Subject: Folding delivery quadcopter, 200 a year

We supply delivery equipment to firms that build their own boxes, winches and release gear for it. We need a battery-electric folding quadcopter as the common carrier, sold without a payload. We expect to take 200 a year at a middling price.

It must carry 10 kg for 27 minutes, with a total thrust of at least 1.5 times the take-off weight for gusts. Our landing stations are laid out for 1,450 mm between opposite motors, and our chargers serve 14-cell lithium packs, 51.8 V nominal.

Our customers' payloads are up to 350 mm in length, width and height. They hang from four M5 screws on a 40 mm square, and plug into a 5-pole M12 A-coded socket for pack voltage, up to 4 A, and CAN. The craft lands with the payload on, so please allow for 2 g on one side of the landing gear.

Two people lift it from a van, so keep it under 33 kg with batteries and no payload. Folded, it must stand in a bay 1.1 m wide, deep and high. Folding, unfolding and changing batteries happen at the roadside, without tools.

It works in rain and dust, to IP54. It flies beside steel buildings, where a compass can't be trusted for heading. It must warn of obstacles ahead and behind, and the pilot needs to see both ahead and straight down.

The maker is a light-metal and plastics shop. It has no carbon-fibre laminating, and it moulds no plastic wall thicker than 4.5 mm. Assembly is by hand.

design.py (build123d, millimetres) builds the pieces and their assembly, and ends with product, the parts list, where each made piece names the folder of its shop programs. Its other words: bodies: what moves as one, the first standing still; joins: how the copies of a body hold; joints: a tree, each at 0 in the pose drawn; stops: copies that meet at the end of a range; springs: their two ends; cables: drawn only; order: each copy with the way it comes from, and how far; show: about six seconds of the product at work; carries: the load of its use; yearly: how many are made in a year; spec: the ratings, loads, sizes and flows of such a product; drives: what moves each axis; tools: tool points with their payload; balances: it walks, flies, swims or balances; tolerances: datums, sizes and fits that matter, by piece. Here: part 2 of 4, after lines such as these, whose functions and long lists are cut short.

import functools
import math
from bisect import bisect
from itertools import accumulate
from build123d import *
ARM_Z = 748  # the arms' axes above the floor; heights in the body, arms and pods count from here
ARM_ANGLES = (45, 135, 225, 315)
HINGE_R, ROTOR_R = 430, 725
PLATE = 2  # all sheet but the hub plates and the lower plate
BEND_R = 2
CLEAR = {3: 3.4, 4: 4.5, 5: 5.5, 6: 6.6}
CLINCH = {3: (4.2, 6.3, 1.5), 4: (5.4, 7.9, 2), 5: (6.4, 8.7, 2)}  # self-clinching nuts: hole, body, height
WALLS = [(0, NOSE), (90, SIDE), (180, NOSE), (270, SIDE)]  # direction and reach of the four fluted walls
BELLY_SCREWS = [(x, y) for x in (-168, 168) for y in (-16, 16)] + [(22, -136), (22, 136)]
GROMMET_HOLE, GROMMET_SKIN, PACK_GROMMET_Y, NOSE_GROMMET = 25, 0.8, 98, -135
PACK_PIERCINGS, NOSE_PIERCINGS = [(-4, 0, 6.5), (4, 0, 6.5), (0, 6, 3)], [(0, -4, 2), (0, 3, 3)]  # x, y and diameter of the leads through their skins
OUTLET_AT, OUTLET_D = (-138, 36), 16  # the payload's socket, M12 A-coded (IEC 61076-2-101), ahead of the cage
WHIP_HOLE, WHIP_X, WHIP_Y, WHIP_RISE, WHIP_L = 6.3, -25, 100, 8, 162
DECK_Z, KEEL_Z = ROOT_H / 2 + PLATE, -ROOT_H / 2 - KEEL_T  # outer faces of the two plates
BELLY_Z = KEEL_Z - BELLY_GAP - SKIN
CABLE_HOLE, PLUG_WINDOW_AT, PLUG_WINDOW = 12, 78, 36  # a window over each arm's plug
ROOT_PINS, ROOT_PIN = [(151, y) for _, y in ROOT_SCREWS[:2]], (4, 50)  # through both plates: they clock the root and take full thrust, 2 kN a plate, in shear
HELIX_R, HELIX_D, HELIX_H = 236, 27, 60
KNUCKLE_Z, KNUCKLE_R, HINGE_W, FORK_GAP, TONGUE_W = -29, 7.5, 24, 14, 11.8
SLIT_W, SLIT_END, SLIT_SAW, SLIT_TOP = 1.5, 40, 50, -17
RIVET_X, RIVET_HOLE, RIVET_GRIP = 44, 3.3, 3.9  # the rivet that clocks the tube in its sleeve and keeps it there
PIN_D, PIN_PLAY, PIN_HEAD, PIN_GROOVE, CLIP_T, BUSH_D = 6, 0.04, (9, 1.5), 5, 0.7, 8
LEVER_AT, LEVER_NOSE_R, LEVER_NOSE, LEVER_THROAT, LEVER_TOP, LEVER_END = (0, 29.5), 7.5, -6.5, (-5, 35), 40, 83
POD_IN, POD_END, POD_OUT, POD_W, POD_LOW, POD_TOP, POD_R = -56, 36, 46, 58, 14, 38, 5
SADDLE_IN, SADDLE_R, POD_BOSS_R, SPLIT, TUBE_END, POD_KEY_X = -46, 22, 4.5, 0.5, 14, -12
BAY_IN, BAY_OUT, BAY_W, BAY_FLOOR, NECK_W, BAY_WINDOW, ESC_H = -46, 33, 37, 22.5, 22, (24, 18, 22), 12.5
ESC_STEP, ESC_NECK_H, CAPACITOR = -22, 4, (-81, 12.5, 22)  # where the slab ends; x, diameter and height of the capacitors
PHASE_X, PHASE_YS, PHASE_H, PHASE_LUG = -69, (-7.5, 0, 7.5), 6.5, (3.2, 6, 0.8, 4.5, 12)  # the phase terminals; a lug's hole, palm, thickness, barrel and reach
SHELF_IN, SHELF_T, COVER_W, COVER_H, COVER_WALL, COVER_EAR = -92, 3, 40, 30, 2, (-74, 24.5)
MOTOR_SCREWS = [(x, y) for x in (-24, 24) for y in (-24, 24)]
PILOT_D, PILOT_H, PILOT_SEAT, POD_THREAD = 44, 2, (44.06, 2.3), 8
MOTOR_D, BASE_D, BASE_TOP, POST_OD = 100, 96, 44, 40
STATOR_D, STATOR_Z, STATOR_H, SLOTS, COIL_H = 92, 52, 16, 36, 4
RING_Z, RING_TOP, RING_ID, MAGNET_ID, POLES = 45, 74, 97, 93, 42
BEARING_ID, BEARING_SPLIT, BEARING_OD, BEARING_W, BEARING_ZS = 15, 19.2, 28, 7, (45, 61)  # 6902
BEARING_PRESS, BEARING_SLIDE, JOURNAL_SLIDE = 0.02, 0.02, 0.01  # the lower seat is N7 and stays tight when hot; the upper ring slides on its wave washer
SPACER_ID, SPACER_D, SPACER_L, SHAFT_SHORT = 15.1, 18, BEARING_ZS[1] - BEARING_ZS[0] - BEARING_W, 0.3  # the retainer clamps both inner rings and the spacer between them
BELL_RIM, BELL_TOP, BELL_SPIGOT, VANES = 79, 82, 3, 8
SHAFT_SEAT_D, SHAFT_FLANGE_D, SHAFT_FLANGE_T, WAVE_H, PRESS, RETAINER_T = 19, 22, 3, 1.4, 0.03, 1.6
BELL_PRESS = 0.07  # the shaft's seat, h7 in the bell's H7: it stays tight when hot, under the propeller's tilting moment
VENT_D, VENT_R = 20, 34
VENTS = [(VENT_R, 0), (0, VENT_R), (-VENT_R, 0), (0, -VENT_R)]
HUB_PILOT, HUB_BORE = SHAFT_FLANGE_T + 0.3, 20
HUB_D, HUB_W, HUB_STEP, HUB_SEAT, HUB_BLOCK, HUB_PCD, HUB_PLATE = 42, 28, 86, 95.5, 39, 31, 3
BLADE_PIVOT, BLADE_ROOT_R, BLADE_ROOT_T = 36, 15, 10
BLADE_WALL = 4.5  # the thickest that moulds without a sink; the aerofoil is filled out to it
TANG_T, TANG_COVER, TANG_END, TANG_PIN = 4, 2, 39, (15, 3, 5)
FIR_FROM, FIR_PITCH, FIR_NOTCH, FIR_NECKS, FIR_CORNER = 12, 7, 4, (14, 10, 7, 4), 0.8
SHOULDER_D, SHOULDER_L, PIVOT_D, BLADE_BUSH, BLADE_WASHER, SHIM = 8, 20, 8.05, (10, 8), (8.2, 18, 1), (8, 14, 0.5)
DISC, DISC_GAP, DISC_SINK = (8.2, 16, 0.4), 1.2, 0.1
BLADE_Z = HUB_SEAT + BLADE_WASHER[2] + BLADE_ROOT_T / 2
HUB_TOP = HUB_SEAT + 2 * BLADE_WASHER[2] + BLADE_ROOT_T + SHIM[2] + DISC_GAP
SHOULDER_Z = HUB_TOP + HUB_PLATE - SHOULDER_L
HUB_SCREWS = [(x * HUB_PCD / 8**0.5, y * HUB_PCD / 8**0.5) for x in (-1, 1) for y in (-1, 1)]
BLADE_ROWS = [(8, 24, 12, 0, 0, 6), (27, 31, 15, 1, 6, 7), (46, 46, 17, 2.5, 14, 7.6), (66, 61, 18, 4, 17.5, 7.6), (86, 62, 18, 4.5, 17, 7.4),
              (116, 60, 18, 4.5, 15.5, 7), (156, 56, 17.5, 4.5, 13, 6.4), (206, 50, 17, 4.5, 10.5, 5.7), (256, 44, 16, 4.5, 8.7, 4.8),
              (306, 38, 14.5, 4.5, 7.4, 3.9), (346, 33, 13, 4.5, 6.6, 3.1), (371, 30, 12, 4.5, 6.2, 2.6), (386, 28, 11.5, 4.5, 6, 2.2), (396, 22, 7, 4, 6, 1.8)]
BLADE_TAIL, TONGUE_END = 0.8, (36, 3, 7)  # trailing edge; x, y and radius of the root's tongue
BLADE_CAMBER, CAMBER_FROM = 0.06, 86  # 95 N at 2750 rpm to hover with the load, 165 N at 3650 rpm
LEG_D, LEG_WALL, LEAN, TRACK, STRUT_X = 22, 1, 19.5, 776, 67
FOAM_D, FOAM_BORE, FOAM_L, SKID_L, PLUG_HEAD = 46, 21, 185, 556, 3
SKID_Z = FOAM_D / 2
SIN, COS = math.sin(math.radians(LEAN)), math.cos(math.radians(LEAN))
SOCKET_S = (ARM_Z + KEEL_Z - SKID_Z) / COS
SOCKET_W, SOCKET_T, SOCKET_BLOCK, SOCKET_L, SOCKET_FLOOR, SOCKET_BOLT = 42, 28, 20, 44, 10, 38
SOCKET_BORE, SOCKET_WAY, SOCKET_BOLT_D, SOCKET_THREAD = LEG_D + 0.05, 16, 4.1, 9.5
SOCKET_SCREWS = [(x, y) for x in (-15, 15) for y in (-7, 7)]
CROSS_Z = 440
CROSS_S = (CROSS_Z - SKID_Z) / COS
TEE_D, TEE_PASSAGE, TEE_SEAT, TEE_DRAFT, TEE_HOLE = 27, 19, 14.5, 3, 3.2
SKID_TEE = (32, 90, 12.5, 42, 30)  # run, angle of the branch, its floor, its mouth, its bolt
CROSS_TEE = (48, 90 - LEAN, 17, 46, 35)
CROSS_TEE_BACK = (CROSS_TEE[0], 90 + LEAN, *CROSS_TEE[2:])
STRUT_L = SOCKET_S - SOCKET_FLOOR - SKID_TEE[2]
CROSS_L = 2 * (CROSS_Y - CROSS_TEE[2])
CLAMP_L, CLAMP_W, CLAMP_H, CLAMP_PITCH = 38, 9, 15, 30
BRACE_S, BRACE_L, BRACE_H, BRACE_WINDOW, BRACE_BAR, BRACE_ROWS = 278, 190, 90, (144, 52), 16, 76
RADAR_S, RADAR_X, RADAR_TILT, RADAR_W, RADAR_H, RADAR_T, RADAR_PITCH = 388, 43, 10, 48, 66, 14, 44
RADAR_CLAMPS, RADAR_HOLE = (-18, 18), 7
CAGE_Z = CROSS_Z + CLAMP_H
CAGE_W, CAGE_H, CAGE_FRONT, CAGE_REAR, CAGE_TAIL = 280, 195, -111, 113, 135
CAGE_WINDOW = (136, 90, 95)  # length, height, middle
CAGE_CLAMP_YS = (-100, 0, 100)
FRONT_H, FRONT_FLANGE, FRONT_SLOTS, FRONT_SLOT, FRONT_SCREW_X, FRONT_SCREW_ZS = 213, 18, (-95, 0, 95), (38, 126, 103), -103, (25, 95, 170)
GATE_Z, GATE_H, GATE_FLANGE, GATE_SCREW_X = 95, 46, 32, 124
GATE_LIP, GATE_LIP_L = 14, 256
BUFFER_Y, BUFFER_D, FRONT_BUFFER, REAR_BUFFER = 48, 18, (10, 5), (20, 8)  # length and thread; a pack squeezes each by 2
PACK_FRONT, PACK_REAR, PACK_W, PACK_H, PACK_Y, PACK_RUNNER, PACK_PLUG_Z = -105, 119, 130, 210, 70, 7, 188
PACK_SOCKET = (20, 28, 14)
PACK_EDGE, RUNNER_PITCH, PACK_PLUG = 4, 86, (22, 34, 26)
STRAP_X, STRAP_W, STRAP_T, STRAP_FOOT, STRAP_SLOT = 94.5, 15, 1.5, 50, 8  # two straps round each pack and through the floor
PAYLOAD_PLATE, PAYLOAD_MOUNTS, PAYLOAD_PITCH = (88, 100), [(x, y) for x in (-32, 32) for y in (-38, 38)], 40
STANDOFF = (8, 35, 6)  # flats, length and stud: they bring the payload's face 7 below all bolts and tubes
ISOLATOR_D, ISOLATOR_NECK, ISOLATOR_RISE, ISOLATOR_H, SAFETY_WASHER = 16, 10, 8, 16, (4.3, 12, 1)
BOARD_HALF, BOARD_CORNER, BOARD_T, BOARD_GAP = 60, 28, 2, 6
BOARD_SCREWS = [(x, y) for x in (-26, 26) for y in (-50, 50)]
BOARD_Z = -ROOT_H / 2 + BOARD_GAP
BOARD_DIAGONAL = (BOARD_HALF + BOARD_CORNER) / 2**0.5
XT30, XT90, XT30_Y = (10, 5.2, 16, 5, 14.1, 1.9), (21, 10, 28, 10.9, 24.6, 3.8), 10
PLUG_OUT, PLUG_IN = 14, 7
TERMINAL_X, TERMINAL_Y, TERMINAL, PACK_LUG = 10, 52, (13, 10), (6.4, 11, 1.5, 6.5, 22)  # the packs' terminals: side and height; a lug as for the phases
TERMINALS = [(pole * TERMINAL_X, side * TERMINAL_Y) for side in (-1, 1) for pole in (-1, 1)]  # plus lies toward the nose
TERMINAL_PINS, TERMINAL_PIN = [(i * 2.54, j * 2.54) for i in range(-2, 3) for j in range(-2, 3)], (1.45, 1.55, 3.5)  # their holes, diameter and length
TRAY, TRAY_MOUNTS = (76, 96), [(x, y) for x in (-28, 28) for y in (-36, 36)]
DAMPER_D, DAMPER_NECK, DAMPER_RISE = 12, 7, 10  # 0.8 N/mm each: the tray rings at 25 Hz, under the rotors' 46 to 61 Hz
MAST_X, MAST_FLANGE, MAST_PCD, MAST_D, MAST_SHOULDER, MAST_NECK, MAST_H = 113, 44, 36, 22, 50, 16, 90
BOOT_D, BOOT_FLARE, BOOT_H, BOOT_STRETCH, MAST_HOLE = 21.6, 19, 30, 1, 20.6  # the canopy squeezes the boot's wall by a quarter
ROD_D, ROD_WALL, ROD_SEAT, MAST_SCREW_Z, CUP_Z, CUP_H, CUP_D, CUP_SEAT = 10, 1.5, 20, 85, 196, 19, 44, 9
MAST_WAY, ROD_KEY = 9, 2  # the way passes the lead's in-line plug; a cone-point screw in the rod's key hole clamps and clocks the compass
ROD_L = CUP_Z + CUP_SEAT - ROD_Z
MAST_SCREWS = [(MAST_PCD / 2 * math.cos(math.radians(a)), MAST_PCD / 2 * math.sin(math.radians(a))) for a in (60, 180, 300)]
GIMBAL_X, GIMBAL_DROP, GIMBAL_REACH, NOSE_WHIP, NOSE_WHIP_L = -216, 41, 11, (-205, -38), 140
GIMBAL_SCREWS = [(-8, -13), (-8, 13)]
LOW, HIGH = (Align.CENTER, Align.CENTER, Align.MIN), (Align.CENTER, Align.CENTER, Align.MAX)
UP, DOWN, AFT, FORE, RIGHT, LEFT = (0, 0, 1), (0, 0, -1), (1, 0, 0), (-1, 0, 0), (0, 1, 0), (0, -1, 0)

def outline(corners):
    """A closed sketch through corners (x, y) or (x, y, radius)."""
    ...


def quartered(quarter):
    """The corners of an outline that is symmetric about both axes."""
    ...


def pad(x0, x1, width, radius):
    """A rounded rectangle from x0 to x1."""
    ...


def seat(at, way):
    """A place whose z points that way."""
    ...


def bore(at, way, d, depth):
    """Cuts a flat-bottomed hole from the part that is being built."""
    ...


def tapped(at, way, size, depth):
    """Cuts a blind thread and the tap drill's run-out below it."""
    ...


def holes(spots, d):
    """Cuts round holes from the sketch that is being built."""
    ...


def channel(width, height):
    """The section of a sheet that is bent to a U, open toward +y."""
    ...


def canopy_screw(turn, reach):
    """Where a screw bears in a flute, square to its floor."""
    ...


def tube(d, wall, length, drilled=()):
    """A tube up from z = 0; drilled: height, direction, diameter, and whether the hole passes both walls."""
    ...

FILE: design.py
def make_speed_controller():
    """Potted: a slab in the pod's bay, a flat neck for the phase leads to lie on, and under the cover their terminals and the capacitors."""
    x, d, high = CAPACITOR
    with BuildPart() as unit:
        with BuildSketch():
            add(pad(BAY_IN + 1, BAY_OUT - 1, BAY_W - 2, 6))
            add(pad(POD_IN - 8, 0, NECK_W - 2, 1))
            add(pad(SHELF_IN + 4, POD_IN - 5, 30, 5))
        extrude(amount=ESC_NECK_H)
        extrude(pad(ESC_STEP, BAY_OUT - 1, BAY_W - 2, 6), amount=ESC_H)
        with Locations((x, 0)), GridLocations(0, d + 1, 1, 2):
            Cylinder(d / 2, high, align=LOW)
        for y in PHASE_YS:
            with Locations((PHASE_X, y)):
                Cylinder(PHASE_LUG[1] / 2, PHASE_H, align=LOW)
            bore((PHASE_X, y, PHASE_H), DOWN, 3, PHASE_H - 1)
    return unit.part


# ================================================================ motor
BEARING_TOP = BEARING_ZS[1] + BEARING_W
BASE_OUTSIDE = [(PILOT_D / 2 - 0.5, POD_TOP - PILOT_H), (PILOT_D / 2, POD_TOP - PILOT_H + 0.5), (PILOT_D / 2, POD_TOP), (BASE_D / 2 - 3, POD_TOP), (BASE_D / 2, POD_TOP + 3),
                (BASE_D / 2, BASE_TOP), (POST_OD / 2 + 2, BASE_TOP), (POST_OD / 2 + 2, STATOR_Z), (POST_OD / 2 - 0.02, STATOR_Z), (POST_OD / 2 - 0.02, BEARING_TOP - 0.5), (POST_OD / 2 - 0.5, BEARING_TOP)]
LOWER_SEAT, UPPER_SEAT, WAVE_Z = (BEARING_OD - BEARING_PRESS) / 2, (BEARING_OD + BEARING_SLIDE) / 2, BEARING_ZS[1] - WAVE_H
BASE_INSIDE = [(UPPER_SEAT + 0.5, BEARING_TOP), (UPPER_SEAT, BEARING_TOP - 0.5), (UPPER_SEAT, WAVE_Z), (BEARING_OD / 2 - 1.5, WAVE_Z),
               (BEARING_OD / 2 - 1.5, BEARING_ZS[0] + BEARING_W), (LOWER_SEAT, BEARING_ZS[0] + BEARING_W), (LOWER_SEAT, BEARING_ZS[0]),
               (BEARING_OD / 2 + 2, BEARING_ZS[0] - 3), (BEARING_OD / 2 + 2, POD_TOP - PILOT_H)]
BELL_UNDER = [(SHAFT_SEAT_D / 2, RING_TOP), (MAGNET_ID / 2, RING_TOP), (MAGNET_ID / 2, RING_TOP - BELL_SPIGOT)]
BELL_RIM_SIDE = [(RING_ID / 2 - 0.5, RING_TOP - BELL_SPIGOT), (RING_ID / 2 - 0.02, RING_TOP - BELL_SPIGOT + 0.5), (RING_ID / 2 - 0.02, RING_TOP), (MOTOR_D / 2, RING_TOP), (MOTOR_D / 2, BELL_RIM - 2)]
BELL_CROWN = [(MOTOR_D / 2 - 3, BELL_RIM), (HUB_D / 2 + 2, BELL_TOP), (SHAFT_SEAT_D / 2 + 0.5, BELL_TOP), (SHAFT_SEAT_D / 2, BELL_TOP - 0.5)]
SHAFT_TOP, SHAFT_END, SHAFT_R = BELL_TOP + SHAFT_FLANGE_T, BEARING_ZS[0] + SHAFT_SHORT, (BEARING_ID - JOURNAL_SLIDE) / 2
SHAFT_OUTSIDE = [(SHAFT_R - 0.5, SHAFT_END), (SHAFT_R, SHAFT_END + 0.5), (SHAFT_R, BEARING_TOP), (SPACER_D / 2, BEARING_TOP),
                 ((SHAFT_SEAT_D + BELL_PRESS) / 2, BEARING_TOP + 1.5), ((SHAFT_SEAT_D + BELL_PRESS) / 2, BELL_TOP), (SHAFT_FLANGE_D / 2 - 0.02, BELL_TOP),
                 (SHAFT_FLANGE_D / 2 - 0.02, SHAFT_TOP - 0.5), (SHAFT_FLANGE_D / 2 - 0.5, SHAFT_TOP)]
SHAFT_HOLLOW, SHAFT_THREAD, VANE_DEPTH = (11, 20), 11, 3.3


def make_motor_base():
    with BuildPart() as base:
        revolve(Plane.XZ * outline(BASE_OUTSIDE + BASE_INSIDE))
        with BuildSketch(Plane.XY.offset(POD_TOP)):
            with Locations(*VENTS):  # air, drain and the phase leads
                Circle(VENT_D / 2)
            with Locations(*MOTOR_SCREWS):
                Circle(2)
        extrude(amount=BASE_TOP - POD_TOP, mode=Mode.SUBTRACT)
    return base.part


def make_motor_bell():
    with BuildPart() as bell:
        revolve(Plane.XZ * outline(BELL_UNDER + BELL_RIM_SIDE + BELL_CROWN))
        with BuildSketch(Plane.XY.offset(RING_TOP)) as pockets:  # the ribs between them fan the windings
            Circle(MAGNET_ID / 2 - 1.5)
            Circle(HUB_D / 2, mode=Mode.SUBTRACT)
            with PolarLocations(MOTOR_D / 3, VANES):
                Rectangle(MOTOR_D / 2, 3, mode=Mode.SUBTRACT)
            fillet(pockets.vertices(), 4.5)
        extrude(amount=VANE_DEPTH, mode=Mode.SUBTRACT)
        for x, y in HUB_SCREWS:
            bore((x, y, RING_TOP), UP, 4, BELL_TOP - RING_TOP)
    return bell.part


def make_motor_shaft():
    with BuildPart() as shaft:
        revolve(Plane.XZ * outline([(0, SHAFT_END)] + SHAFT_OUTSIDE + [(0, SHAFT_TOP)]))
        tapped((0, 0, SHAFT_END), UP, 6, SHAFT_THREAD)
        bore((0, 0, SHAFT_TOP), DOWN, *SHAFT_HOLLOW)
    return shaft.part


def make_bearing_spacer():
    return tube(SPACER_D, (SPACER_D - SPACER_ID) / 2, SPACER_L)


def make_stator_core():
    with BuildPart() as core:
        with BuildSketch(Plane.XY.offset(STATOR_Z)):
            Circle(STATOR_D / 2)
            Circle(POST_OD / 2, mode=Mode.SUBTRACT)
            with PolarLocations(STATOR_D / 2, SLOTS, 180 / SLOTS):
                Rectangle(24, 3, mode=Mode.SUBTRACT)
            with PolarLocations(POST_OD / 2 + 6.5, 12):
                Circle(5.5, mode=Mode.SUBTRACT)
        extrude(amount=STATOR_H)
    return core.part


def make_stator_winding():
    inner, outer = STATOR_D / 2 - 12, STATOR_D / 2 - 1.5
    with BuildPart() as winding:
        with BuildSketch(Plane.XY.offset(STATOR_Z)), PolarLocations((inner + outer) / 2, SLOTS, 180 / SLOTS):
            Rectangle(outer - inner - 1, 2.9)
        extrude(amount=STATOR_H)
        for z, way in ((STATOR_Z, -1), (STATOR_Z + STATOR_H, 1)):  # the coil heads
            revolve(Plane.XZ * outline([(inner, z), (outer, z), (outer, z + way * COIL_H, 2.5), (inner, z + way * COIL_H, 2.5)]))
    return winding.part


def make_magnet_ring():
    with BuildPart() as ring:
        with BuildSketch(Plane.XY.offset(RING_Z)):
            Circle(MOTOR_D / 2)
            Circle(RING_ID / 2, mode=Mode.SUBTRACT)
        extrude(amount=RING_TOP - RING_Z)
        with BuildSketch(Plane.XY.offset(STATOR_Z)), PolarLocations(MAGNET_ID / 2 + 1.1, POLES):
            Rectangle(2.2, 5.6)
        extrude(amount=STATOR_H)
    return ring.part


# ================================================================ propeller; the blades lie along y
def hub_plan():
    with BuildSketch() as plan:
        SlotCenterToCenter(2 * BLADE_PIVOT, HUB_W, rotation=90)
        Circle(HUB_D / 2)
        fillet(plan.vertices().filter_by(lambda v: abs(v.Y) < HUB_D / 2 and abs(v.Y) > 1), 12)
    return plan.sketch


def make_propeller_hub():
    with BuildPart() as hub:
        extrude(Pos(0, 0, BELL_TOP) * hub_plan(), amount=HUB_TOP - BELL_TOP)
        with Locations((0, 0, HUB_SEAT)), GridLocations(0, HUB_BLOCK + 50, 1, 2):
            Box(HUB_D, 50, HUB_TOP, align=LOW, mode=Mode.SUBTRACT)
        with Locations((0, 0, HUB_STEP)), GridLocations(0, 2 * (BLADE_PIVOT + 6) + 20, 1, 2):
            Box(HUB_D, 20, 10, align=HIGH, mode=Mode.SUBTRACT)
        bore((0, 0, BELL_TOP), UP, SHAFT_FLANGE_D, HUB_PILOT)
        with Locations((0, 0, BELL_TOP)):
            Cone(SHAFT_FLANGE_D / 2 + 0.4, SHAFT_FLANGE_D / 2, 0.4, align=LOW, mode=Mode.SUBTRACT)
        Hole(HUB_BORE / 2)
        for x, y in HUB_SCREWS:
            bore((x, y, BELL_TOP), UP, CLEAR[4], HUB_TOP)
        for y in (-BLADE_PIVOT, BLADE_PIVOT):
            bore((0, y, SHOULDER_Z), UP, PIVOT_D, 5)
            bore((0, y, BELL_TOP), UP, 6, HUB_TOP)
    return hub.part


def make_hub_plate():
    with BuildPart() as plate:
        with BuildSketch():
            add(hub_plan())
            Circle(6, mode=Mode.SUBTRACT)
            holes(HUB_SCREWS, CLEAR[4])
            holes([(0, -BLADE_PIVOT), (0, BLADE_PIVOT)], PIVOT_D)
        extrude(amount=HUB_PLATE)
    return plate.part


def chord_point(row, share, above, hand):
    """A point of a blade's section, at that share of the chord behind the leading edge and that far above the chord."""
    x, chord, y, z, pitch, _ = row
    cos, sin = math.cos(math.radians(pitch)), math.sin(math.radians(pitch))
    return Vector(x, hand * (y - share * chord * cos - above * sin), z - share * chord * sin + above * cos)


def aerofoil(row, hand):
    """A cambered NACA four-digit section with a blunt tail, of even thickness where it would be over the greatest wall."""
    camber, turns, points = BLADE_CAMBER * row[1] * min(row[0] / CAMBER_FROM, 1), [k * math.pi / 7 for k in range(-7, 8)], []
    for t in turns:
        u = 1 - math.cos(t / 2)
        half = 5 * (row[5] - 0.3) * (0.2969 * u**0.5 - 0.126 * u - 0.3516 * u**2 + 0.2843 * u**3 - 0.1036 * u**4) + BLADE_TAIL / 2 * u
        points.append(chord_point(row, u, math.copysign(min(half, BLADE_WALL / 2), t) + 4 * camber * u * (1 - u), hand))
    return Wire([Edge.make_spline(points, parameters=turns), Edge.make_line(points[-1], points[0])])


def blade_root(hand):
    """The plan of the root: an eye and a tongue."""
    x, y, r = TONGUE_END
    with BuildSketch() as root:
        Circle(BLADE_ROOT_R)
        with Locations((x, hand * y)):
            Circle(r)
        Polygon(*[(u, hand * v) for u, v in ((1.5, -14.9), (x + 2, y - 6.7), (x + 1, y + 6.9), (2, 14.8))][::hand], align=None)
    return root.sketch


def on_tongue(x, hand):
    """The point on the root's middle line."""
    return (x, hand * x * TONGUE_END[1] / TONGUE_END[0])


def tang_plan(hand):
    """An eye and a fir tree along the tongue: the nylon fills the notches and hangs on the teeth."""
    x, y, r = TONGUE_END
    eye, taper = BLADE_ROOT_R - TANG_COVER, math.asin((BLADE_ROOT_R - r) / math.hypot(x, y))
    start, flank = eye * math.sin(taper), lambda u: eye / math.cos(taper) - u * math.tan(taper)
    with BuildSketch() as plan:
        Circle(eye)
        Polygon((start, -flank(start)), (TANG_END, -flank(TANG_END)), (TANG_END, flank(TANG_END)), (start, flank(start)), align=None)
        for i, neck in enumerate(FIR_NECKS):
            with Locations((FIR_FROM + i * FIR_PITCH, 0)), GridLocations(0, neck + eye, 1, 2):
                SlotOverall(eye, FIR_NOTCH, rotation=90, mode=Mode.SUBTRACT)
        fillet(plan.vertices().filter_by(lambda v: v.X > start + 1 and abs(v.Y) > flank(v.X) - 0.01), FIR_CORNER)
    return Rot(0, 0, hand * math.degrees(math.atan2(y, x))) * plan.sketch


def make_blade_tang():
    """It fills the root and leads the blade's pull into the bush; turned over, it suits the other hand."""
    plan = tang_plan(1)
    with BuildPart() as tang:
        extrude(plan, amount=TANG_T / 2, both=True)
        Hole(BLADE_BUSH[0] / 2)
        with Locations(on_tongue(TANG_PIN[0], 1)):
            Hole(TANG_PIN[1] / 2)
    return tang.part


def tang_pin(hand, side):
    """The shoulder with which a half of the mould grips the tang."""
    with BuildPart() as pin:
        with BuildSketch(Plane.XY.offset(side * BLADE_ROOT_T / 2)), Locations(on_tongue(TANG_PIN[0], hand)):
            Circle(TANG_PIN[2] / 2)
        extrude(amount=-side * (BLADE_ROOT_T - TANG_T) / 2, taper=1)
    return pin.part


def blade_skin(hand):
    """Along x from its pivot; the anticlockwise one leads toward +y."""
    root = blade_root(hand)
    with BuildPart() as skin:
        extrude(root, amount=BLADE_ROOT_T / 2, both=True)
        add(Solid.make_loft([aerofoil(row, hand) for row in BLADE_ROWS]))
    return skin.part


def blade(hand):
    """The root is a closed box round its tang, keyed into every notch of the fir tree."""
    skin, plan, pins = blade_skin(hand), tang_plan(hand), [tang_pin(hand, side) for side in (-1, 1)]
    with BuildPart() as piece:
        add(skin)
        extrude(plan, amount=TANG_T / 2, both=True, mode=Mode.SUBTRACT)
        add(pins, mode=Mode.SUBTRACT)
        Hole(BLADE_BUSH[0] / 2)
    return piece.part


def make_anticlockwise_blade():
    return blade(1)


def make_clockwise_blade():
    return blade(-1)


# ================================================================ landing gear
def make_leg_socket():
    """The strut runs down -z; the top is cut to lie under the lower plate. The cross bolt draws the slit neck on to the strut."""
    with BuildPart() as socket:
        with BuildSketch(Plane.XY.offset(-SOCKET_BLOCK)):
            RectangleRounded(SOCKET_W, SOCKET_T, 5)
        extrude(amount=SOCKET_BLOCK + 10)
        with BuildSketch(Plane.XY.offset(-SOCKET_L)):
            RectangleRounded(SOCKET_T, SOCKET_T, 10)
        extrude(amount=SOCKET_L - SOCKET_BLOCK)
        top = Rot(LEAN, 0, 0)
        split(bisect_by=Plane(top), keep=Keep.BOTTOM)
        bore((0, 0, -SOCKET_FLOOR), DOWN, SOCKET_BORE, SOCKET_L)
        with Locations((0, 0, -SOCKET_L)):
            Cone(SOCKET_BORE / 2 + 0.5, SOCKET_BORE / 2, 0.5, align=LOW, mode=Mode.SUBTRACT)
        Hole(SOCKET_WAY / 2)
        with Locations((0, 0, -SOCKET_BLOCK)):
            Box(SLIT_W, 2 * SOCKET_T, SOCKET_L, align=HIGH, mode=Mode.SUBTRACT)
        bore((-SOCKET_W, 0, -SOCKET_BOLT), AFT, SOCKET_BOLT_D, 2 * SOCKET_W)
        for x, y in SOCKET_SCREWS:
            tapped((top * Pos(x, y)).position, (0, SIN, -COS), 4, SOCKET_THREAD)
    return socket.part


STRUT_HOLES = [(s - SKID_TEE[2], way, d, both) for s, way, d, both in
               ((SKID_TEE[4], RIGHT, TEE_HOLE, True), (RADAR_S, AFT, RADAR_HOLE, False), (CROSS_S, AFT, TEE_HOLE, True), (SOCKET_S - SOCKET_BOLT, AFT, SOCKET_BOLT_D, True))]
SKID_HOLES = [(SKID_L / 2 + x, RIGHT, TEE_HOLE, True) for x in (-STRUT_X, STRUT_X)]
CROSS_HOLES = [(z, AFT, TEE_HOLE, True) for z in (CROSS_TEE[4] - CROSS_TEE[2], CROSS_L - CROSS_TEE[4] + CROSS_TEE[2])]


def make_strut():
    return tube(LEG_D, LEG_WALL, STRUT_L, STRUT_HOLES)


def make_skid():
    return tube(LEG_D, LEG_WALL, SKID_L, SKID_HOLES)


def make_cross_tube():
    return tube(LEG_D, LEG_WALL, CROSS_L, CROSS_HOLES)


def make_skid_sleeve():
    return tube(FOAM_D, (FOAM_D - FOAM_BORE) / 2, FOAM_L)


def tee_bolts(sizes):
    return [Vector(0, 0), Vector(sizes[4], 0).rotate(Axis.Z, sizes[1])]


def half_round(d, x0, x1):
    """What lies above the split of a round along x; its ends lean back by the draft."""
    with BuildPart() as piece:
        with BuildSketch(Plane.XY.offset(SPLIT)), Locations((x0, 0)):
            Rectangle(x1 - x0, 2 * d, align=(Align.MIN, Align.CENTER))
        extrude(amount=d, taper=TEE_DRAFT)
        Cylinder(d / 2, 4 * x1, rotation=(0, 90, 0), mode=Mode.INTERSECT)
    return piece.part


def tee_skin(sizes):
    """The run lies along x, the branch in the xy plane."""
    run, angle, _, mouth, _ = sizes
    rounds = [half_round(TEE_D + 0.4, -run / 2, run / 2), Rot(0, 0, angle) * half_round(TEE_D, 0, mouth)]
    with BuildPart() as skin:
        add(rounds)
        with BuildSketch(Plane.XY.offset(SPLIT)), Locations(*tee_bolts(sizes)):
            Circle(4.5)
        extrude(amount=TEE_SEAT - SPLIT, taper=2)
    return skin.part


def tee(sizes):
    """One of the two shells that the bolts draw on to the tubes; they stay 1 apart."""
    run, angle, floor, mouth, _ = sizes
    ledge = floor - LEG_D / 2 * math.tan(math.radians(TEE_DRAFT))
    skin, branch = tee_skin(sizes), [Rot(0, 0, angle) * half_round(d, start, mouth + 5) for d, start in ((TEE_PASSAGE, 0), (LEG_D, ledge))]
    with BuildPart() as shell:
        add(skin)
        Cylinder(LEG_D / 2, 2 * run, rotation=(0, 90, 0), mode=Mode.SUBTRACT)
        for hollow in branch:
            add(hollow, mode=Mode.SUBTRACT)
        with Locations(*tee_bolts(sizes)):
            Hole(TEE_HOLE / 2)
    return shell.part


def make_skid_tee():
    return tee(SKID_TEE)


def make_cross_tee():
    return tee(CROSS_TEE)


def make_cross_tee_back():
    return tee(CROSS_TEE_BACK)


def make_tube_clamp():
    """Half of a clamp round a tube along y."""
    with BuildPart() as clamp:
        with BuildSketch(Plane.XY.offset(SPLIT)):
            RectangleRounded(CLAMP_L, CLAMP_W, 4)
        extrude(amount=CLAMP_H - SPLIT, taper=1)
        with BuildSketch(Plane.XY.offset(CLAMP_H)):
            RectangleRounded(LEG_D - 0.5, CLAMP_W - 5, 1.2)
            with GridLocations(CLAMP_PITCH, 0, 2, 1):
                Circle(CLEAR[3] / 2 + 0.15)
        extrude(amount=-CLAMP_H, taper=0.7, mode=Mode.SUBTRACT)
        Cylinder(LEG_D / 2, 2 * CLAMP_W, rotation=(90, 0, 0), mode=Mode.SUBTRACT)
    return clamp.part


BRACE_SCREWS = [(x + u, y) for x in (-STRUT_X, STRUT_X) for u in (-CLAMP_PITCH / 2, CLAMP_PITCH / 2) for y in (-BRACE_ROWS / 2, BRACE_ROWS / 2)]


def make_brace_plate():
    with BuildSketch() as windows:
        Rectangle(*BRACE_WINDOW)
        for way in (-1, 1):
            Rectangle(BRACE_L, BRACE_BAR, rotation=way * math.degrees(math.atan2(BRACE_WINDOW[1] + 6, BRACE_WINDOW[0])), mode=Mode.SUBTRACT)
        fillet(windows.vertices(), 1.2)
    with BuildPart() as plate:
        with BuildSketch():
            RectangleRounded(BRACE_L, BRACE_H, 2)
            add(windows.sketch, mode=Mode.SUBTRACT)
            holes(BRACE_SCREWS, CLEAR[3])
        extrude(amount=PLATE)
    return plate.part


RADAR_AT = Pos(0, 0, RADAR_X - CLAMP_H) * Rot(0, RADAR_TILT, 0)  # on its bracket, whose x runs up the strut and whose z looks out
RADAR_SCREWS = [(RADAR_AT * Pos(x, 0, 0)).position for x in (-RADAR_PITCH / 2, RADAR_PITCH / 2)]
RADAR_CLAMP_SCREWS = [(x, y) for x in RADAR_CLAMPS for y in (-CLAMP_PITCH / 2, CLAMP_PITCH / 2)]


def make_radar_bracket():
    half = RADAR_H / 2 + 2
    slope = lambda x, out: (x, RADAR_X - CLAMP_H + out - x * math.tan(math.radians(RADAR_TILT)))
    with BuildPart() as bracket:
        extrude(Plane.YZ * channel(RADAR_W + 2 * PLATE, RADAR_X), amount=half, both=True)
        with BuildSketch(Plane.XZ):
            add(outline([(-half, 0), (half, 0), (*slope(half, 5.5), 3), (*slope(-half, 5.5), 3)]))
            for x0, x1 in ((6 - half, -3), (3, half - 6)):
                add(outline([(x0, 9, 1.5), (x1, 9, 1.5), (*slope(x1, -7), 1.5), (*slope(x0, -7), 1.5)]), mode=Mode.SUBTRACT)
            holes([(p.X, p.Z) for p in RADAR_SCREWS], CLEAR[3])
        extrude(amount=RADAR_W, both=True, mode=Mode.INTERSECT)
        for x, y in RADAR_CLAMP_SCREWS:
            bore((x, y, 0), UP, CLEAR[3], PLATE)
        bore((0, 0, 0), UP, CABLE_HOLE, PLATE)
    return bracket.part


def make_radar():
    with BuildPart() as radar:
        Box(RADAR_H, RADAR_W, RADAR_T)
        with BuildSketch(Plane.XY.offset(RADAR_T / 2)):
            RectangleRounded(RADAR_H + 12, RADAR_W + 6, 4)
        extrude(amount=3)
        for x in (-RADAR_PITCH / 2, RADAR_PITCH / 2):
            for side in (-1, 1):
                bore((x, side * RADAR_W / 2, 0), (0, -side, 0), 3, 6)
    return radar.part


# ================================================================ cage and payload mount
CAGE_SCREWS = [(x + u, y) for x in (-STRUT_X, STRUT_X) for y in CAGE_CLAMP_YS for u in (-CLAMP_PITCH / 2, CLAMP_PITCH / 2)]
FRONT_X = CAGE_FRONT - BEND_R - PLATE

def make_cage_tray():
    with BuildPart() as tray:
        extrude(Plane.YZ * channel(CAGE_W, CAGE_H), amount=CAGE_TAIL, both=True)
        with BuildSketch(Plane.XZ):
            add(outline([(CAGE_FRONT, 0), (CAGE_REAR, 0), (CAGE_REAR, 9, 2), (CAGE_TAIL, 17, 3), (CAGE_TAIL, CAGE_H - 12, 3),
                         (CAGE_REAR + 3, CAGE_H - 12, 2), (CAGE_REAR + 3, CAGE_H, 2), (CAGE_FRONT, CAGE_H, 2)]))
            with Locations((0, CAGE_WINDOW[2])):
                RectangleRounded(*CAGE_WINDOW[:2], 16, mode=Mode.SUBTRACT)
            holes([(FRONT_SCREW_X, z) for z in FRONT_SCREW_ZS], CLINCH[3][0])
            holes([(GATE_SCREW_X, GATE_Z)], CLINCH[4][0])
            holes([(CAGE_TAIL - 7, z) for z in (32, 42, CAGE_H - 40, CAGE_H - 30)], 6)
        extrude(amount=CAGE_W, both=True, mode=Mode.INTERSECT)
        with BuildSketch():
            with GridLocations(0, 2 * PACK_Y + 16, 1, 2):
                RectangleRounded(76, 56, 10)
            with GridLocations(2 * STRUT_X, 100, 2, 2):
                RectangleRounded(24, 64, 10)
            with GridLocations(2 * STRAP_X, 2 * PACK_Y, 2, 2), GridLocations(0, 2 * STRAP_FOOT + STRAP_SLOT, 1, 2):
                RectangleRounded(STRAP_W + 2, STRAP_SLOT, 1)
            for spots, d in ((CAGE_SCREWS, CLEAR[3]), (PAYLOAD_MOUNTS, CLEAR[4])):
                with Locations(*spots):
                    Circle(d / 2)
        extrude(amount=PLATE, mode=Mode.SUBTRACT)
    return tray.part


def make_cage_front():
    """Flat on z = 0 with its flanges up; x runs up the cage."""
    half, flange_top = CAGE_W / 2 + PLATE, CAGE_H - 2
    with BuildPart() as front:
        extrude(Plane.YZ * channel(2 * half, FRONT_FLANGE), amount=flange_top)
        neck = half - BEND_R - PLATE - 1
        extrude(outline([(flange_top, -neck), (FRONT_H, -85, 10), (FRONT_H, 85, 10), (flange_top, neck)]), amount=PLATE)
        with BuildSketch():
            with Locations(*[(FRONT_SLOT[2], y) for y in FRONT_SLOTS]):
                RectangleRounded(FRONT_SLOT[1], FRONT_SLOT[0], 14)
            with Locations((GATE_Z, -BUFFER_Y), (GATE_Z, BUFFER_Y)):
                Circle(CLEAR[4] / 2)
        extrude(amount=PLATE, mode=Mode.SUBTRACT)
        for x in FRONT_SCREW_ZS:
            bore((x, -CAGE_W, FRONT_SCREW_X - FRONT_X), RIGHT, CLEAR[3], 2 * CAGE_W)
    return front.part


GATE_X = CAGE_TAIL + BEND_R + PLATE


def make_cage_gate():
    with BuildPart() as gate:
        extrude(Plane.YZ * channel(CAGE_W + 2 * PLATE, GATE_FLANGE + BEND_R + PLATE), amount=GATE_H / 2, both=True)
        fillet(gate.edges().filter_by(Axis.Y).group_by(Axis.Z)[-1], 4)
        extrude(Plane.XZ * channel(GATE_H + 2 * (BEND_R + PLATE), GATE_LIP), amount=GATE_LIP_L / 2, both=True)
        with BuildSketch():
            with Locations((0, -95), (0, 0), (0, 95)):
                SlotOverall(60, 24, rotation=90)
            with Locations((0, -BUFFER_Y), (0, BUFFER_Y)):
                Circle(CLEAR[4] / 2)
        extrude(amount=PLATE, mode=Mode.SUBTRACT)
        bore((0, -CAGE_W, GATE_X - GATE_SCREW_X), RIGHT, CLEAR[4], 2 * CAGE_W)
    return gate.part


def make_pack_buffer(length, tapping):
    with BuildPart() as buffer:
        Cone(BUFFER_D / 2, BUFFER_D / 2 - length / 10, length, align=LOW)
        bore((0, 0, 0), UP, 4, tapping)
    return buffer.part


def make_battery_pack():
    """Stands on z = 0, on two runners."""
    length, middle = PACK_REAR - PACK_FRONT, (PACK_REAR + PACK_FRONT) / 2
    with BuildPart() as pack:
        extrude(Pos(0, 0, PACK_RUNNER) * pad(PACK_FRONT, PACK_REAR, PACK_W, PACK_EDGE + 1), amount=PACK_H - PACK_RUNNER)
        chamfer(pack.faces().sort_by(Axis.Z)[-1].edges(), PACK_EDGE)
        with Locations((middle, 0, 0)), GridLocations(0, RUNNER_PITCH, 1, 2):
            Box(length - 20, 10, PACK_RUNNER, align=LOW)
        handle = outline([(-70, 0), (-58, 22, 6), (58, 22, 6), (70, 0), (56, 0), (50, 13, 3), (-50, 13, 3), (-56, 0)])
        extrude(Pos(middle, 0, PACK_H) * (Plane.XZ * handle), amount=11, both=True)
        with Locations((PACK_REAR, 0, PACK_PLUG_Z)):
            Box(*PACK_SOCKET, mode=Mode.SUBTRACT)
    return pack.part


def make_pack_plug():
    with BuildPart() as plug:
        with BuildSketch(Plane.YZ):
            RectangleRounded(*PACK_PLUG[1:], 4)
        extrude(amount=PACK_PLUG[0])
        chamfer(plug.faces().sort_by(Axis.X)[-1].edges(), 3)
        Box(PACK_SOCKET[0], PACK_SOCKET[1] + PRESS, PACK_SOCKET[2] + PRESS)
    return plug.part


def make_pack_strap():
    """Drawn tight over a pack, in under its lower edges and across under the floor; the buckle lies on top, toward +y."""
    half = [(STRAP_FOOT, -PLATE), (PACK_W / 2, PACK_RUNNER), (PACK_W / 2, PACK_H - PACK_EDGE), (PACK_W / 2 - PACK_EDGE, PACK_H)]
    inside = outline(half + [(-y, z) for y, z in half[::-1]])
    with BuildPart() as strap:
        with BuildSketch(Plane.YZ):
            add(inside)
            offset(amount=STRAP_T)
            add(inside, mode=Mode.SUBTRACT)
        extrude(amount=STRAP_W / 2, both=True)
        with Locations((0, STRAP_FOOT, PACK_H)):
            Box(STRAP_W + 5, 12, 4, align=LOW)
    return strap.part


PAYLOAD_NUTS = [(x * PAYLOAD_PITCH / 2, y * PAYLOAD_PITCH / 2) for x in (-1, 1) for y in (-1, 1)]


def make_payload_plate():
    """With a keyhole for each isolator."""
    with BuildPart() as plate:
        with BuildSketch():
            RectangleRounded(*PAYLOAD_PLATE, 4)
            with Locations(*[(x, y + math.copysign(10, y)) for x, y in PAYLOAD_MOUNTS]):
                Rectangle(ISOLATOR_NECK - 1, 20, mode=Mode.SUBTRACT)
            holes(PAYLOAD_MOUNTS, ISOLATOR_NECK)
            holes(PAYLOAD_NUTS, CLINCH[5][0])
            holes([(0, 0)], 24)
        extrude(amount=PLATE)
    return plate.part


def make_controller_tray():
    with BuildPart() as tray:
        with BuildSketch():
            RectangleRounded(*TRAY, 4)
            holes(TRAY_MOUNTS, DAMPER_NECK)
            holes([(0, 0)], 24)
        extrude(amount=PLATE)
    return tray.part


def make_isolator():
    """A rubber bobbin on a flanged steel sleeve."""
    r, neck, low, high = ISOLATOR_D / 2, ISOLATOR_NECK / 2, ISOLATOR_RISE, ISOLATOR_RISE + PLATE
    with BuildPart() as bobbin:
        revolve(Plane.XZ * outline([(2.1, 0), (r, 0, 1.5), (r, low, 1), (neck, low), (neck, high), (r, high, 1), (r, ISOLATOR_H, 1.5), (2.1, ISOLATOR_H)]))
    return bobbin.part


def make_damper_ball():
    """Hollow silicone, buttoned into a plate at each end."""
    neck, r, middle = DAMPER_NECK / 2, DAMPER_D / 2, DAMPER_RISE / 2
    outside = [(neck - 0.3, -PLATE - 2), (neck + 0.8, -PLATE), (neck, -PLATE), (neck, 0), (r - 1, 0)]  # its lips are drawn folded, as they pass the holes
    inside = [(2, 1), (2, -PLATE - 2)]
    above = lambda corners: [(u, DAMPER_RISE - z) for u, z in corners[::-1]]
    with BuildPart() as ball:
        revolve(Plane.XZ * outline(outside + [(r + 0.3, middle, 10)] + above(outside) + above(inside) + [(r - 0.5, middle, 2)] + inside))
    return ball.part


# ================================================================ electronics and their mounts
BOARD_PLAN = quartered([(BOARD_HALF, BOARD_CORNER, 2), (BOARD_CORNER, BOARD_HALF, 2)])
# kind, direction, reach and offset of each socket's mouth: four arms, the avionics, the payload
BOARD_SOCKETS = [*[(XT90, angle, BOARD_DIAGONAL, 0) for angle in ARM_ANGLES], (XT30, 180, BOARD_HALF, XT30_Y), (XT30, 180, BOARD_HALF, -XT30_Y)]
BOARD_TOP = BOARD_Z + BOARD_T
ARM_LEAD_Z = BOARD_TOP + XT90[1] / 2


def make_distribution_board():
    with BuildPart() as board:
        with BuildSketch():
            add(outline(BOARD_PLAN))
            holes(BOARD_SCREWS, 3.2)
            holes([(x + u, y + v) for x, y in TERMINALS for u, v in TERMINAL_PINS], TERMINAL_PIN[0])
            for (*_, pitch, back, d), angle, reach, aside in BOARD_SOCKETS:
                holes([Vector(reach - back, aside + side * pitch / 2).rotate(Axis.Z, angle) for side in (-1, 1)], d)
        extrude(amount=BOARD_T)
    return board.part


def keyed(sizes, inset):
    """The section of an AMASS XT plug, with its two cut corners."""
    half, top, cut = sizes[0] / 2 - inset, sizes[1] - inset, sizes[1] / 4
    return Plane.YZ * outline([(-half, inset), (half - cut, inset), (half, inset + cut), (half, top - cut), (half - cut, top), (-half, top)])


def make_board_socket(sizes):
    """Lies on the board, its mouth at x = 0."""
    with BuildPart() as socket:
        extrude(keyed(sizes, 0), amount=sizes[2], dir=FORE)
        extrude(keyed(sizes, 0.8), amount=PLUG_IN, dir=FORE, mode=Mode.SUBTRACT)
    return socket.part


def make_lead_plug(sizes):
    with BuildPart() as plug:
        extrude(keyed(sizes, 0), amount=PLUG_OUT, dir=AFT)
        extrude(keyed(sizes, 0.8 - PRESS / 2), amount=PLUG_IN, dir=FORE)
    return plug.part


def make_board_terminal():
    with BuildPart() as block:
        Box(TERMINAL[0], TERMINAL[0], TERMINAL[1], align=LOW)
        bore((0, 0, TERMINAL[1]), DOWN, 6, TERMINAL[1] - 1)
        with Locations(*TERMINAL_PINS):
            Cylinder(TERMINAL_PIN[1] / 2, TERMINAL_PIN[2], align=HIGH)
    return block.part


def make_lug(hole, palm, thick, barrel, reach):
    """Its palm lies on z = 0, and its lead leaves along x."""
    with BuildPart() as lug:
        with BuildSketch():
            SlotCenterPoint((palm / 8, 0), (0, 0), palm)
            Rectangle(reach, barrel / 2, align=(Align.MIN, Align.CENTER))
            holes([(0, 0)], hole)
        extrude(amount=thick)
        with Locations(seat((reach, 0, barrel / 2 + 0.1), FORE)):
            Cylinder(barrel / 2, reach / 2, align=LOW)
    return lug.part


def make_payload_socket():
    """Its flange lies on z = 0, with the cap screwed on."""
    with BuildPart() as socket:
        revolve(Plane.XZ * outline([(0, -15), (OUTLET_D / 2, -15), (OUTLET_D / 2, 0), (10, 0), (10, 4), (7.5, 4), (7.5, 10, 1), (0, 10)]))
    return socket.part


def make_module(size, fan=False):
    """A cased unit with rows of sockets in its sides."""
    length, width, height = size
    with BuildPart() as case:
        with BuildSketch():
            RectangleRounded(length, width, 3)
        extrude(amount=height)
        chamfer(case.faces().sort_by(Axis.Z)[-1].edges(), 1)
        with Locations((0, 0, height / 2)):
            with GridLocations(length, 0, 2, 1):
                Box(2, width - 12, 5, mode=Mode.SUBTRACT)
            with GridLocations(0, width, 1, 2):
                Box(length - 12, 2, 5, mode=Mode.SUBTRACT)
        if fan:
            with BuildSketch(Plane.XY.offset(height)):
                RectangleRounded(40, 40, 3)
                Circle(18.5, mode=Mode.SUBTRACT)
                Circle(8)
                with PolarLocations(12, 7):
                    Rectangle(11, 1.5, rotation=25)
            extrude(amount=7)
    return case.part


MAST_OUTSIDE = [(MAST_FLANGE / 2, 0), (MAST_FLANGE / 2, 3), (MAST_D / 2, 3), (MAST_D / 2, MAST_SHOULDER), (MAST_NECK / 2, MAST_SHOULDER), (MAST_NECK / 2, MAST_H - 0.5),
                (MAST_NECK / 2 - 0.5, MAST_H)]
MAST_HOLLOW = (MAST_D - 4, MAST_SHOULDER - 5)


def make_mast_post():
    with BuildPart() as post:
        revolve(Plane.XZ * outline([(0, 0)] + MAST_OUTSIDE + [(0, MAST_H)]))
        bore((0, 0, 0), UP, *MAST_HOLLOW)
        bore((0, 0, MAST_H), DOWN, ROD_D + 0.1, ROD_SEAT)
        Hole(MAST_WAY / 2)
        bore((0, 0, MAST_SCREW_Z), AFT, 3, MAST_D)
        for x, y in MAST_SCREWS:
            bore((x, y, 0), UP, CLEAR[3], 3)
    return post.part


def boot_skin():
    with BuildPart() as skin:
        revolve(Plane.XZ * outline([(0, 0), (BOOT_D / 2 + 0.1, 0), (BOOT_D / 2 - 0.1, BOOT_FLARE, 8), (MAST_NECK / 2 + 0.8, BOOT_H), (0, BOOT_H)]))
    return skin.part


def make_mast_boot():
    with BuildPart() as boot:
        add(boot_skin())
        Hole((MAST_NECK - BOOT_STRETCH) / 2)
    return boot.part


ROD_HOLES = [(MAST_SCREW_Z - MAST_H + ROD_SEAT, AFT, ROD_KEY, False)]


def make_mast_rod():
    """Rod, cup and antenna are glued up in a jig, with the compass's arrow pointing away from the key hole."""
    return tube(ROD_D, ROD_WALL, ROD_L, ROD_HOLES)


CUP_OUTSIDE = [(6.5, 0), (7, 4), (CUP_D / 2, CUP_H - 1.5), (CUP_D / 2, CUP_H)]
CUP_INSIDE = [(CUP_D / 2 - 5, CUP_H), (7, CUP_SEAT + 1.5), (ROD_D / 2 - ROD_WALL, CUP_SEAT + 1.5)]


def make_mast_cup():
    with BuildPart() as cup:
        revolve(Plane.XZ * outline(CUP_OUTSIDE + CUP_INSIDE + [(ROD_D / 2 - ROD_WALL, 0)]))
        bore((0, 0, 0), UP, ROD_D + 0.1, CUP_SEAT)
    return cup.part


def make_satellite_antenna():
    with BuildPart() as puck:
        revolve(Plane.XZ * outline([(0, 0), (CUP_D / 2, 0), (26.5, 2.5), (26.5, 6, 2.5), (12, 8, 20), (0, 8)]))
    return puck.part


def make_heading_antenna():
    with BuildPart() as helix:
        Cylinder(HELIX_D / 2, HELIX_H, align=LOW)
        fillet(helix.edges().sort_by(Axis.Z)[-1], 2.5)
        Cylinder(4, 5, align=HIGH)
    return helix.part


def make_blanking_plug():
    with BuildPart() as plug:
        Cylinder(4, 5, align=HIGH)
        Box(6, 1.2, 3, mode=Mode.SUBTRACT)
    return plug.part


def make_rod_antenna(length):
    with BuildPart() as whip:
        Cylinder(5.5, WHIP_RISE + 5, align=LOW)
        Cylinder(3, 7, align=HIGH)
        with Locations(seat((0, 0, WHIP_RISE), AFT)):
            Cylinder(4.5, length, align=LOW)
        fillet(whip.edges().sort_by(Axis.X)[-1], 2.5)
    return whip.part


def make_camera_bracket():
    x, y = NOSE_WHIP
    with BuildPart() as bracket:
        with BuildSketch():
            add(outline([(-158, -24, 4), (x + 9, -24, 3), (x + 9, y - 9, 6), (x - 9, y - 9, 6), (x - 9, -24, 3), (GIMBAL_X - 18, -24, 4), (GIMBAL_X - 18, 24, 4), (-158, 24, 4)]))
            holes(BELLY_SCREWS[:2] + [(GIMBAL_X + u, v) for u, v in GIMBAL_SCREWS], CLEAR[3])
            holes([NOSE_WHIP], WHIP_HOLE)
        extrude(amount=-PLATE)
    return bracket.part


def make_gimbal_base():
    """Hangs from z = 0: a damped block, an arm, and the tilt motor."""
    with BuildPart() as base:
        with BuildSketch():
            RectangleRounded(34, 46, 4)
        extrude(amount=-15, taper=8)
        arm = outline([(4, -14), (14, -14), (16, -GIMBAL_DROP - 6, 6), (-GIMBAL_REACH, -GIMBAL_DROP - 6), (-GIMBAL_REACH, -GIMBAL_DROP + 4), (6, -GIMBAL_DROP + 4, 3)])
        extrude(Plane.XZ.offset(-13) * arm, amount=7, dir=RIGHT)
        with Locations(seat((-GIMBAL_REACH, 12, -GIMBAL_DROP), RIGHT)):
            Cylinder(10, 10, align=LOW)
        bore((-GIMBAL_REACH, 12, -GIMBAL_DROP), RIGHT, 6.06, 8)
        for x, y in GIMBAL_SCREWS:
            bore((x, y, 0), DOWN, 3, 6)
    return base.part


def make_gimbal_camera():
    """Looks along -x; it tilts about y."""
    with BuildPart() as camera:
        Box(22, 23.6, 22)
        fillet(camera.edges().filter_by(Axis.Y), 6)
        with Locations(seat((-10, 0, 0), FORE)):
            Cylinder(7.5, 6, align=LOW)
        bore((-16, 0, 0), AFT, 11, 1)
        with Locations(seat((0, 11, 0), RIGHT)):
            Cylinder(3, 8.8, align=LOW)
    return camera.part


# ================================================================ standard parts
def make_screw(kind, size, length):
    """ISO 4762 cap screw or ISO 7380 button head screw."""
    head, high, key = {("cap", 3): (5.5, 3, 2.5), ("cap", 4): (7, 4, 3), ("button", 3): (5.7, 1.65, 2), ("button", 4): (7.6, 2.2, 2.5), ("button", 6): (10.5, 3.3, 4)}[kind, size]
    with BuildPart() as screw:
        if kind == "cap":
            Cylinder(head / 2, high, align=LOW)
        else:
            Cone(head / 2, head / 4, high, align=LOW)
        Cylinder(size / 2, length, align=HIGH)
        with BuildSketch(Plane.XY.offset(high)):
            RegularPolygon(key / 2, 6, major_radius=False)
        extrude(amount=-high / 2, mode=Mode.SUBTRACT)
    return screw.part


def make_nut(size, flats, high, collar=0):
    with BuildPart() as nut:
        with BuildSketch():
            RegularPolygon(flats / 2, 6, major_radius=False)
        extrude(amount=high)
        if collar:
            Cylinder(0.47 * flats, high + collar, align=LOW)
        Hole(size / 2)
    return nut.part


def make_clinch_nut(size):
    shank, body, high = CLINCH[size]
    with BuildPart() as nut:
        Cylinder(body / 2, high, align=LOW)
        Cylinder(shank / 2, 0.9, align=HIGH)
        Hole(size / 2)
    return nut.part


def make_ring(inside, outside, high):
    """A washer, spacer, plain bush or bearing ring; with no inside, a dowel."""
    with BuildPart() as ring:
        Cylinder(outside / 2, high, align=LOW)
        if inside:
            Hole(inside / 2)
    return ring.part


def make_flanged_bush():
    with BuildPart() as bush:
        Cylinder(6, 1, align=LOW)
        Cylinder(BUSH_D / 2, 5, align=HIGH)
        Hole(PIN_D / 2)
    return bush.part


def make_e_clip():
    with BuildPart() as clip:
        with BuildSketch():
            Circle(5.5)
            Circle(PIN_GROOVE / 2, mode=Mode.SUBTRACT)
            Rectangle(8, 4.1, align=(Align.MIN, Align.CENTER), mode=Mode.SUBTRACT)
        extrude(amount=CLIP_T)
    return clip.part


def make_wave_washer():
    wave = (WAVE_H - 0.3) / 2
    rims = [Edge.make_spline([(r * math.cos(a := math.radians(10 * k)), r * math.sin(a), wave + wave * math.cos(3 * a)) for k in range(36)], periodic=True) for r in (11.5, 13.8)]
    with BuildPart() as washer:
        extrude(Face.make_surface_from_curves(*rims), amount=0.3, dir=UP)
    return washer.part


def make_disc_spring():
    """As pressed, standing on its outer edge."""
    (inside, outside, thick), high = DISC, DISC_GAP / 2 + DISC_SINK
    with BuildPart() as disc:
        revolve(Plane.XZ * outline([(outside / 2, 0), (outside / 2, thick), (inside / 2, high), (inside / 2, high - thick)]))
    return disc.part


def make_shoulder_screw():
    top = SHOULDER_L + 5.5
    with BuildPart() as screw:
        revolve(Plane.XZ * outline([(0, -11), (3, -11), (3, -2.6), (2.29, -2.6), (2.29, 0), (SHOULDER_D / 2, 0), (SHOULDER_D / 2, SHOULDER_L),
                                    (6.5, SHOULDER_L), (6.5, top, 0.6), (0, top)]))
        with BuildSketch(Plane.XY.offset(top)):
            RegularPolygon(2, 6, major_radius=False)
        extrude(amount=-3.3, mode=Mode.SUBTRACT)
    return screw.part


def make_terminal_screw(size, length):
    """A button head screw with its captive spring washer pressed flat."""
    head = make_screw("button", size, length)
    with BuildPart() as screw:
        Cylinder(size, size / 6, align=LOW)
        with Locations((0, 0, size / 6)):
            add(head)
    return screw.part


def make_spring_pin():
    d, length = ROOT_PIN
    with BuildPart() as pin:
        Cylinder(d / 2, length)
        chamfer(pin.edges().filter_by(GeomType.CIRCLE), 0.4)
        Hole(d / 2 - 0.8)
        Box(d, 0.4, length, align=(Align.MIN, Align.CENTER, Align.CENTER), mode=Mode.SUBTRACT)
    return pin.part


def make_standoff():
    flats, length, stud = STANDOFF
    with BuildPart() as post:
        with BuildSketch():
            RegularPolygon(flats / 2, 6, major_radius=False)
        extrude(amount=length)
        Cylinder(2.5, stud, align=HIGH)
        bore((0, 0, length), DOWN, 5, 10)
    return post.part


def make_thumb_screw():
    """With its captive spring washer pressed flat."""
    with BuildPart() as screw:
        with BuildSketch(Plane.XY.offset(0.8)):
            Circle(8)
            with PolarLocations(8, 23):
                Rectangle(0.8, 0.8, rotation=45, mode=Mode.SUBTRACT)
        extrude(amount=3.5)
        Cylinder(4, 0.8, align=LOW)
        Cylinder(2, 7.2, align=HIGH)
    return screw.part


def make_set_screw():
    with BuildPart() as screw:
        Cylinder(1.5, 3, align=HIGH)
    return screw.part


def make_cone_screw():
    """ISO 4027 M3 x 4; z = 0 lies where its cone fills the rod's key hole."""
    with BuildPart() as screw:
        revolve(Plane.XZ * outline([(r, r - ROD_KEY / 2) for r in (0.4, 1.5)] + [(1.5, 3.4), (0, 3.4), (0, 0.4 - ROD_KEY / 2)]))
        with BuildSketch(Plane.XY.offset(3.4)):
            RegularPolygon(0.75, 6, major_radius=False)
        extrude(amount=-1.5, mode=Mode.SUBTRACT)
    return screw.part


def make_blind_rivet():
    """As set, with its bulb behind the stack."""
    with BuildPart() as rivet:
        revolve(Plane.XZ * outline([(1, 1.3), (2.2, 1.1), (3.35, 0.45), (3.35, 0), (1.6, 0), (1.6, -RIVET_GRIP), (2.3, -RIVET_GRIP - 0.6), (2.3, -RIVET_GRIP - 1.8),
                                    (1.6, -RIVET_GRIP - 2.8), (1, -RIVET_GRIP - 2.8)]))
    return rivet.part


def make_grommet(hole, lip, panel, piercings=()):
    """Open, or blind with its skin pierced for each lead."""
    r = hole / 2
    with BuildPart() as grommet:  # its lower lip is drawn folded, as it passes the hole
        revolve(Plane.XZ * outline([(r - lip, 2), (r + lip, 2, 0.8), (r + lip, 0), (r, 0), (r, -panel), (r + 0.4 * lip, -panel), (r - 0.5, -panel - 2), (r - lip, -panel - 2)]))
        if piercings:
            with BuildSketch(Plane.XY.offset(-panel)):
                Circle(r - lip)
                for x, y, d in piercings:
                    holes([(x, y)], d)
            extrude(amount=GROMMET_SKIN)
    return grommet.part


def make_skid_plug():
    with BuildPart() as plug:
        Cylinder(LEG_D / 2, PLUG_HEAD, align=LOW)
        fillet(plug.edges().sort_by(Axis.Z)[-1], 1.2)
        Cylinder(LEG_D / 2 - LEG_WALL - 0.5, 11, align=HIGH)
        with Locations(*[(0, 0, z) for z in (-3, -6, -9)]):  # fins that bend into the tube
            Cylinder(LEG_D / 2 - LEG_WALL + 0.2, 0.8)
        bore((0, 0, 0), DOWN, LEG_D - 5, 11)
    return plug.part


# ================================================================ where the copies stand
def on(frames, *places):
    """Each of the places in each of the frames."""
    return [frame * place for frame in frames for place in places or [Location()]]


def spots(points, z, way=UP):
    return [seat((x, y, z), way) for x, y in points]


def across(x, y, z, inward=False):
    """Two places on either side of y = 0, facing out or in."""
    return [seat((x, side * y, z), (0, -side if inward else side, 0)) for side in (-1, 1)]


def upright(x, z, way):
    """A place whose x points up."""
    return Location(Plane((x, 0, z), UP, way))


FLIP, TURN_OVER, TURN_ROUND = Rot(180, 0, 0), Rot(0, 180, 0), Rot(0, 0, 180)
BODY, CAGE = [Pos(0, 0, ARM_Z)], [Pos(0, 0, CAGE_Z)]
ARMS = on(BODY, *[Rot(0, 0, angle) for angle in ARM_ANGLES])
HINGES, PODS = on(ARMS, Pos(HINGE_R, 0, 0)), on(ARMS, Pos(ROTOR_R, 0, 0))
HINGE_PINS = on(HINGES, *[seat((x, HINGE_W / 2, z), RIGHT) for x, z in ((0, KNUCKLE_Z), LEVER_AT)])
CAPS = on(PODS, Pos(POD_OUT, 0, 0) * Rot(0, 90, 0))
BLADES = on(PODS, *[Rot(0, 0, turn) * Pos(BLADE_PIVOT, 0, BLADE_Z) for turn in (90, -90)])
SIDES = [Rot(0, 0, turn) * Pos(0, -TRACK / 2, SKID_Z) * Rot(-LEAN, 0, 0) for turn in (0, 180)]  # z runs up the struts, -y looks out
STRUTS = on(SIDES, Pos(-STRUT_X, 0, 0), Pos(STRUT_X, 0, 0))
SKID_ENDS = on(SIDES, seat((-SKID_L / 2, 0, 0), FORE), seat((SKID_L / 2, 0, 0), AFT))
SKID_TEES, CROSS_TEES = on(STRUTS, Rot(90, 0, 0)), on(STRUTS, Pos(0, 0, CROSS_S) * Rot(0, -90, 0))
TEE_BOLTS = on(SKID_TEES, *map(Pos, tee_bolts(SKID_TEE))) + on(CROSS_TEES, *map(Pos, tee_bolts(CROSS_TEE)))
SOCKET_BOLTS = [side * seat((x, 0, SOCKET_S - SOCKET_BOLT), (x, 0, 0)) for side in SIDES for x in (-STRUT_X, STRUT_X)]
BRACES = on(SIDES, Pos(0, 0, BRACE_S) * Rot(90, 0, 0))
RADARS = on(SIDES, upright(STRUT_X, RADAR_S, AFT))
BRACE_CLAMPS = on(BRACES, *[Pos(x, y, 0) for x in (-STRUT_X, STRUT_X) for y in (-BRACE_ROWS / 2, BRACE_ROWS / 2)])
RADAR_CLAMP_PLACES = on(RADARS, *[Pos(x, 0, 0) * Rot(0, 0, 90) for x in RADAR_CLAMPS])
CAGE_CLAMPS = [Pos(x, y, CROSS_Z) for x in (-STRUT_X, STRUT_X) for y in CAGE_CLAMP_YS]
CLAMP_BOLTS = Pos(-CLAMP_PITCH / 2, 0, 0), Pos(CLAMP_PITCH / 2, 0, 0)
FRONT_BUFFERS, REAR_BUFFERS = [on(CAGE, *[seat((x, y, GATE_Z), way) for y in (-BUFFER_Y, BUFFER_Y)]) for x, way in ((FRONT_X + PLATE, AFT), (GATE_X - PLATE, FORE))]
PACKS = on(CAGE, Pos(0, -PACK_Y, PLATE), Pos(0, PACK_Y, PLATE))
PAYLOAD = on(CAGE, Pos(0, 0, -ISOLATOR_RISE - PLATE))
*ARM_OUTLETS, AVIONICS_OUTLET, PAYLOAD_OUTLET = on(BODY, *[Rot(0, 0, angle) * Pos(reach, aside, BOARD_TOP) for _, angle, reach, aside in BOARD_SOCKETS])
PACK_WAYS = [(math.copysign(PACK_PIERCINGS[1][0], x), math.copysign(PACK_GROMMET_Y, y)) for x, y in TERMINALS]  # where each terminal's lead passes the belly
PACK_LUGS = on(BODY, *[Location(Plane((*at, BOARD_TOP + TERMINAL[1]), Vector(way) - Vector(at), UP)) for at, way in zip(TERMINALS, PACK_WAYS)])
PHASE_LUGS = on(PODS, *[Pos(PHASE_X, y, BAY_FLOOR + PHASE_H) for y in PHASE_YS])
CANOPY_SCREWS = on(BODY, *[canopy_screw(*wall) for wall in WALLS])
MAST, GIMBAL = on(BODY, Pos(MAST_X, 0, 0)), on(BODY, Pos(GIMBAL_X, 0, BELLY_Z - PLATE))
WHIPS = on(BODY, *[Pos(WHIP_X, side * WHIP_Y, BELLY_Z) * Rot(0, 0, side * 90) * FLIP for side in (-1, 1)], Pos(*NOSE_WHIP, BELLY_Z) * Rot(0, 0, 90))

PLACES = {
    # centre
    "Canopy": BODY,
    "Canopy screw, nylon patch": CANOPY_SCREWS,
    "Belly shell": BODY,
    "Belly spacer": on(BODY, *spots(BELLY_SCREWS, KEEL_Z, DOWN)),
    "Belly screw, nylon patch": on(BODY, *spots(BELLY_SCREWS[2:], BELLY_Z, DOWN)),
    "Bracket screw, nylon patch": on(BODY, *spots(BELLY_SCREWS[:2], BELLY_Z - PLATE, DOWN)),
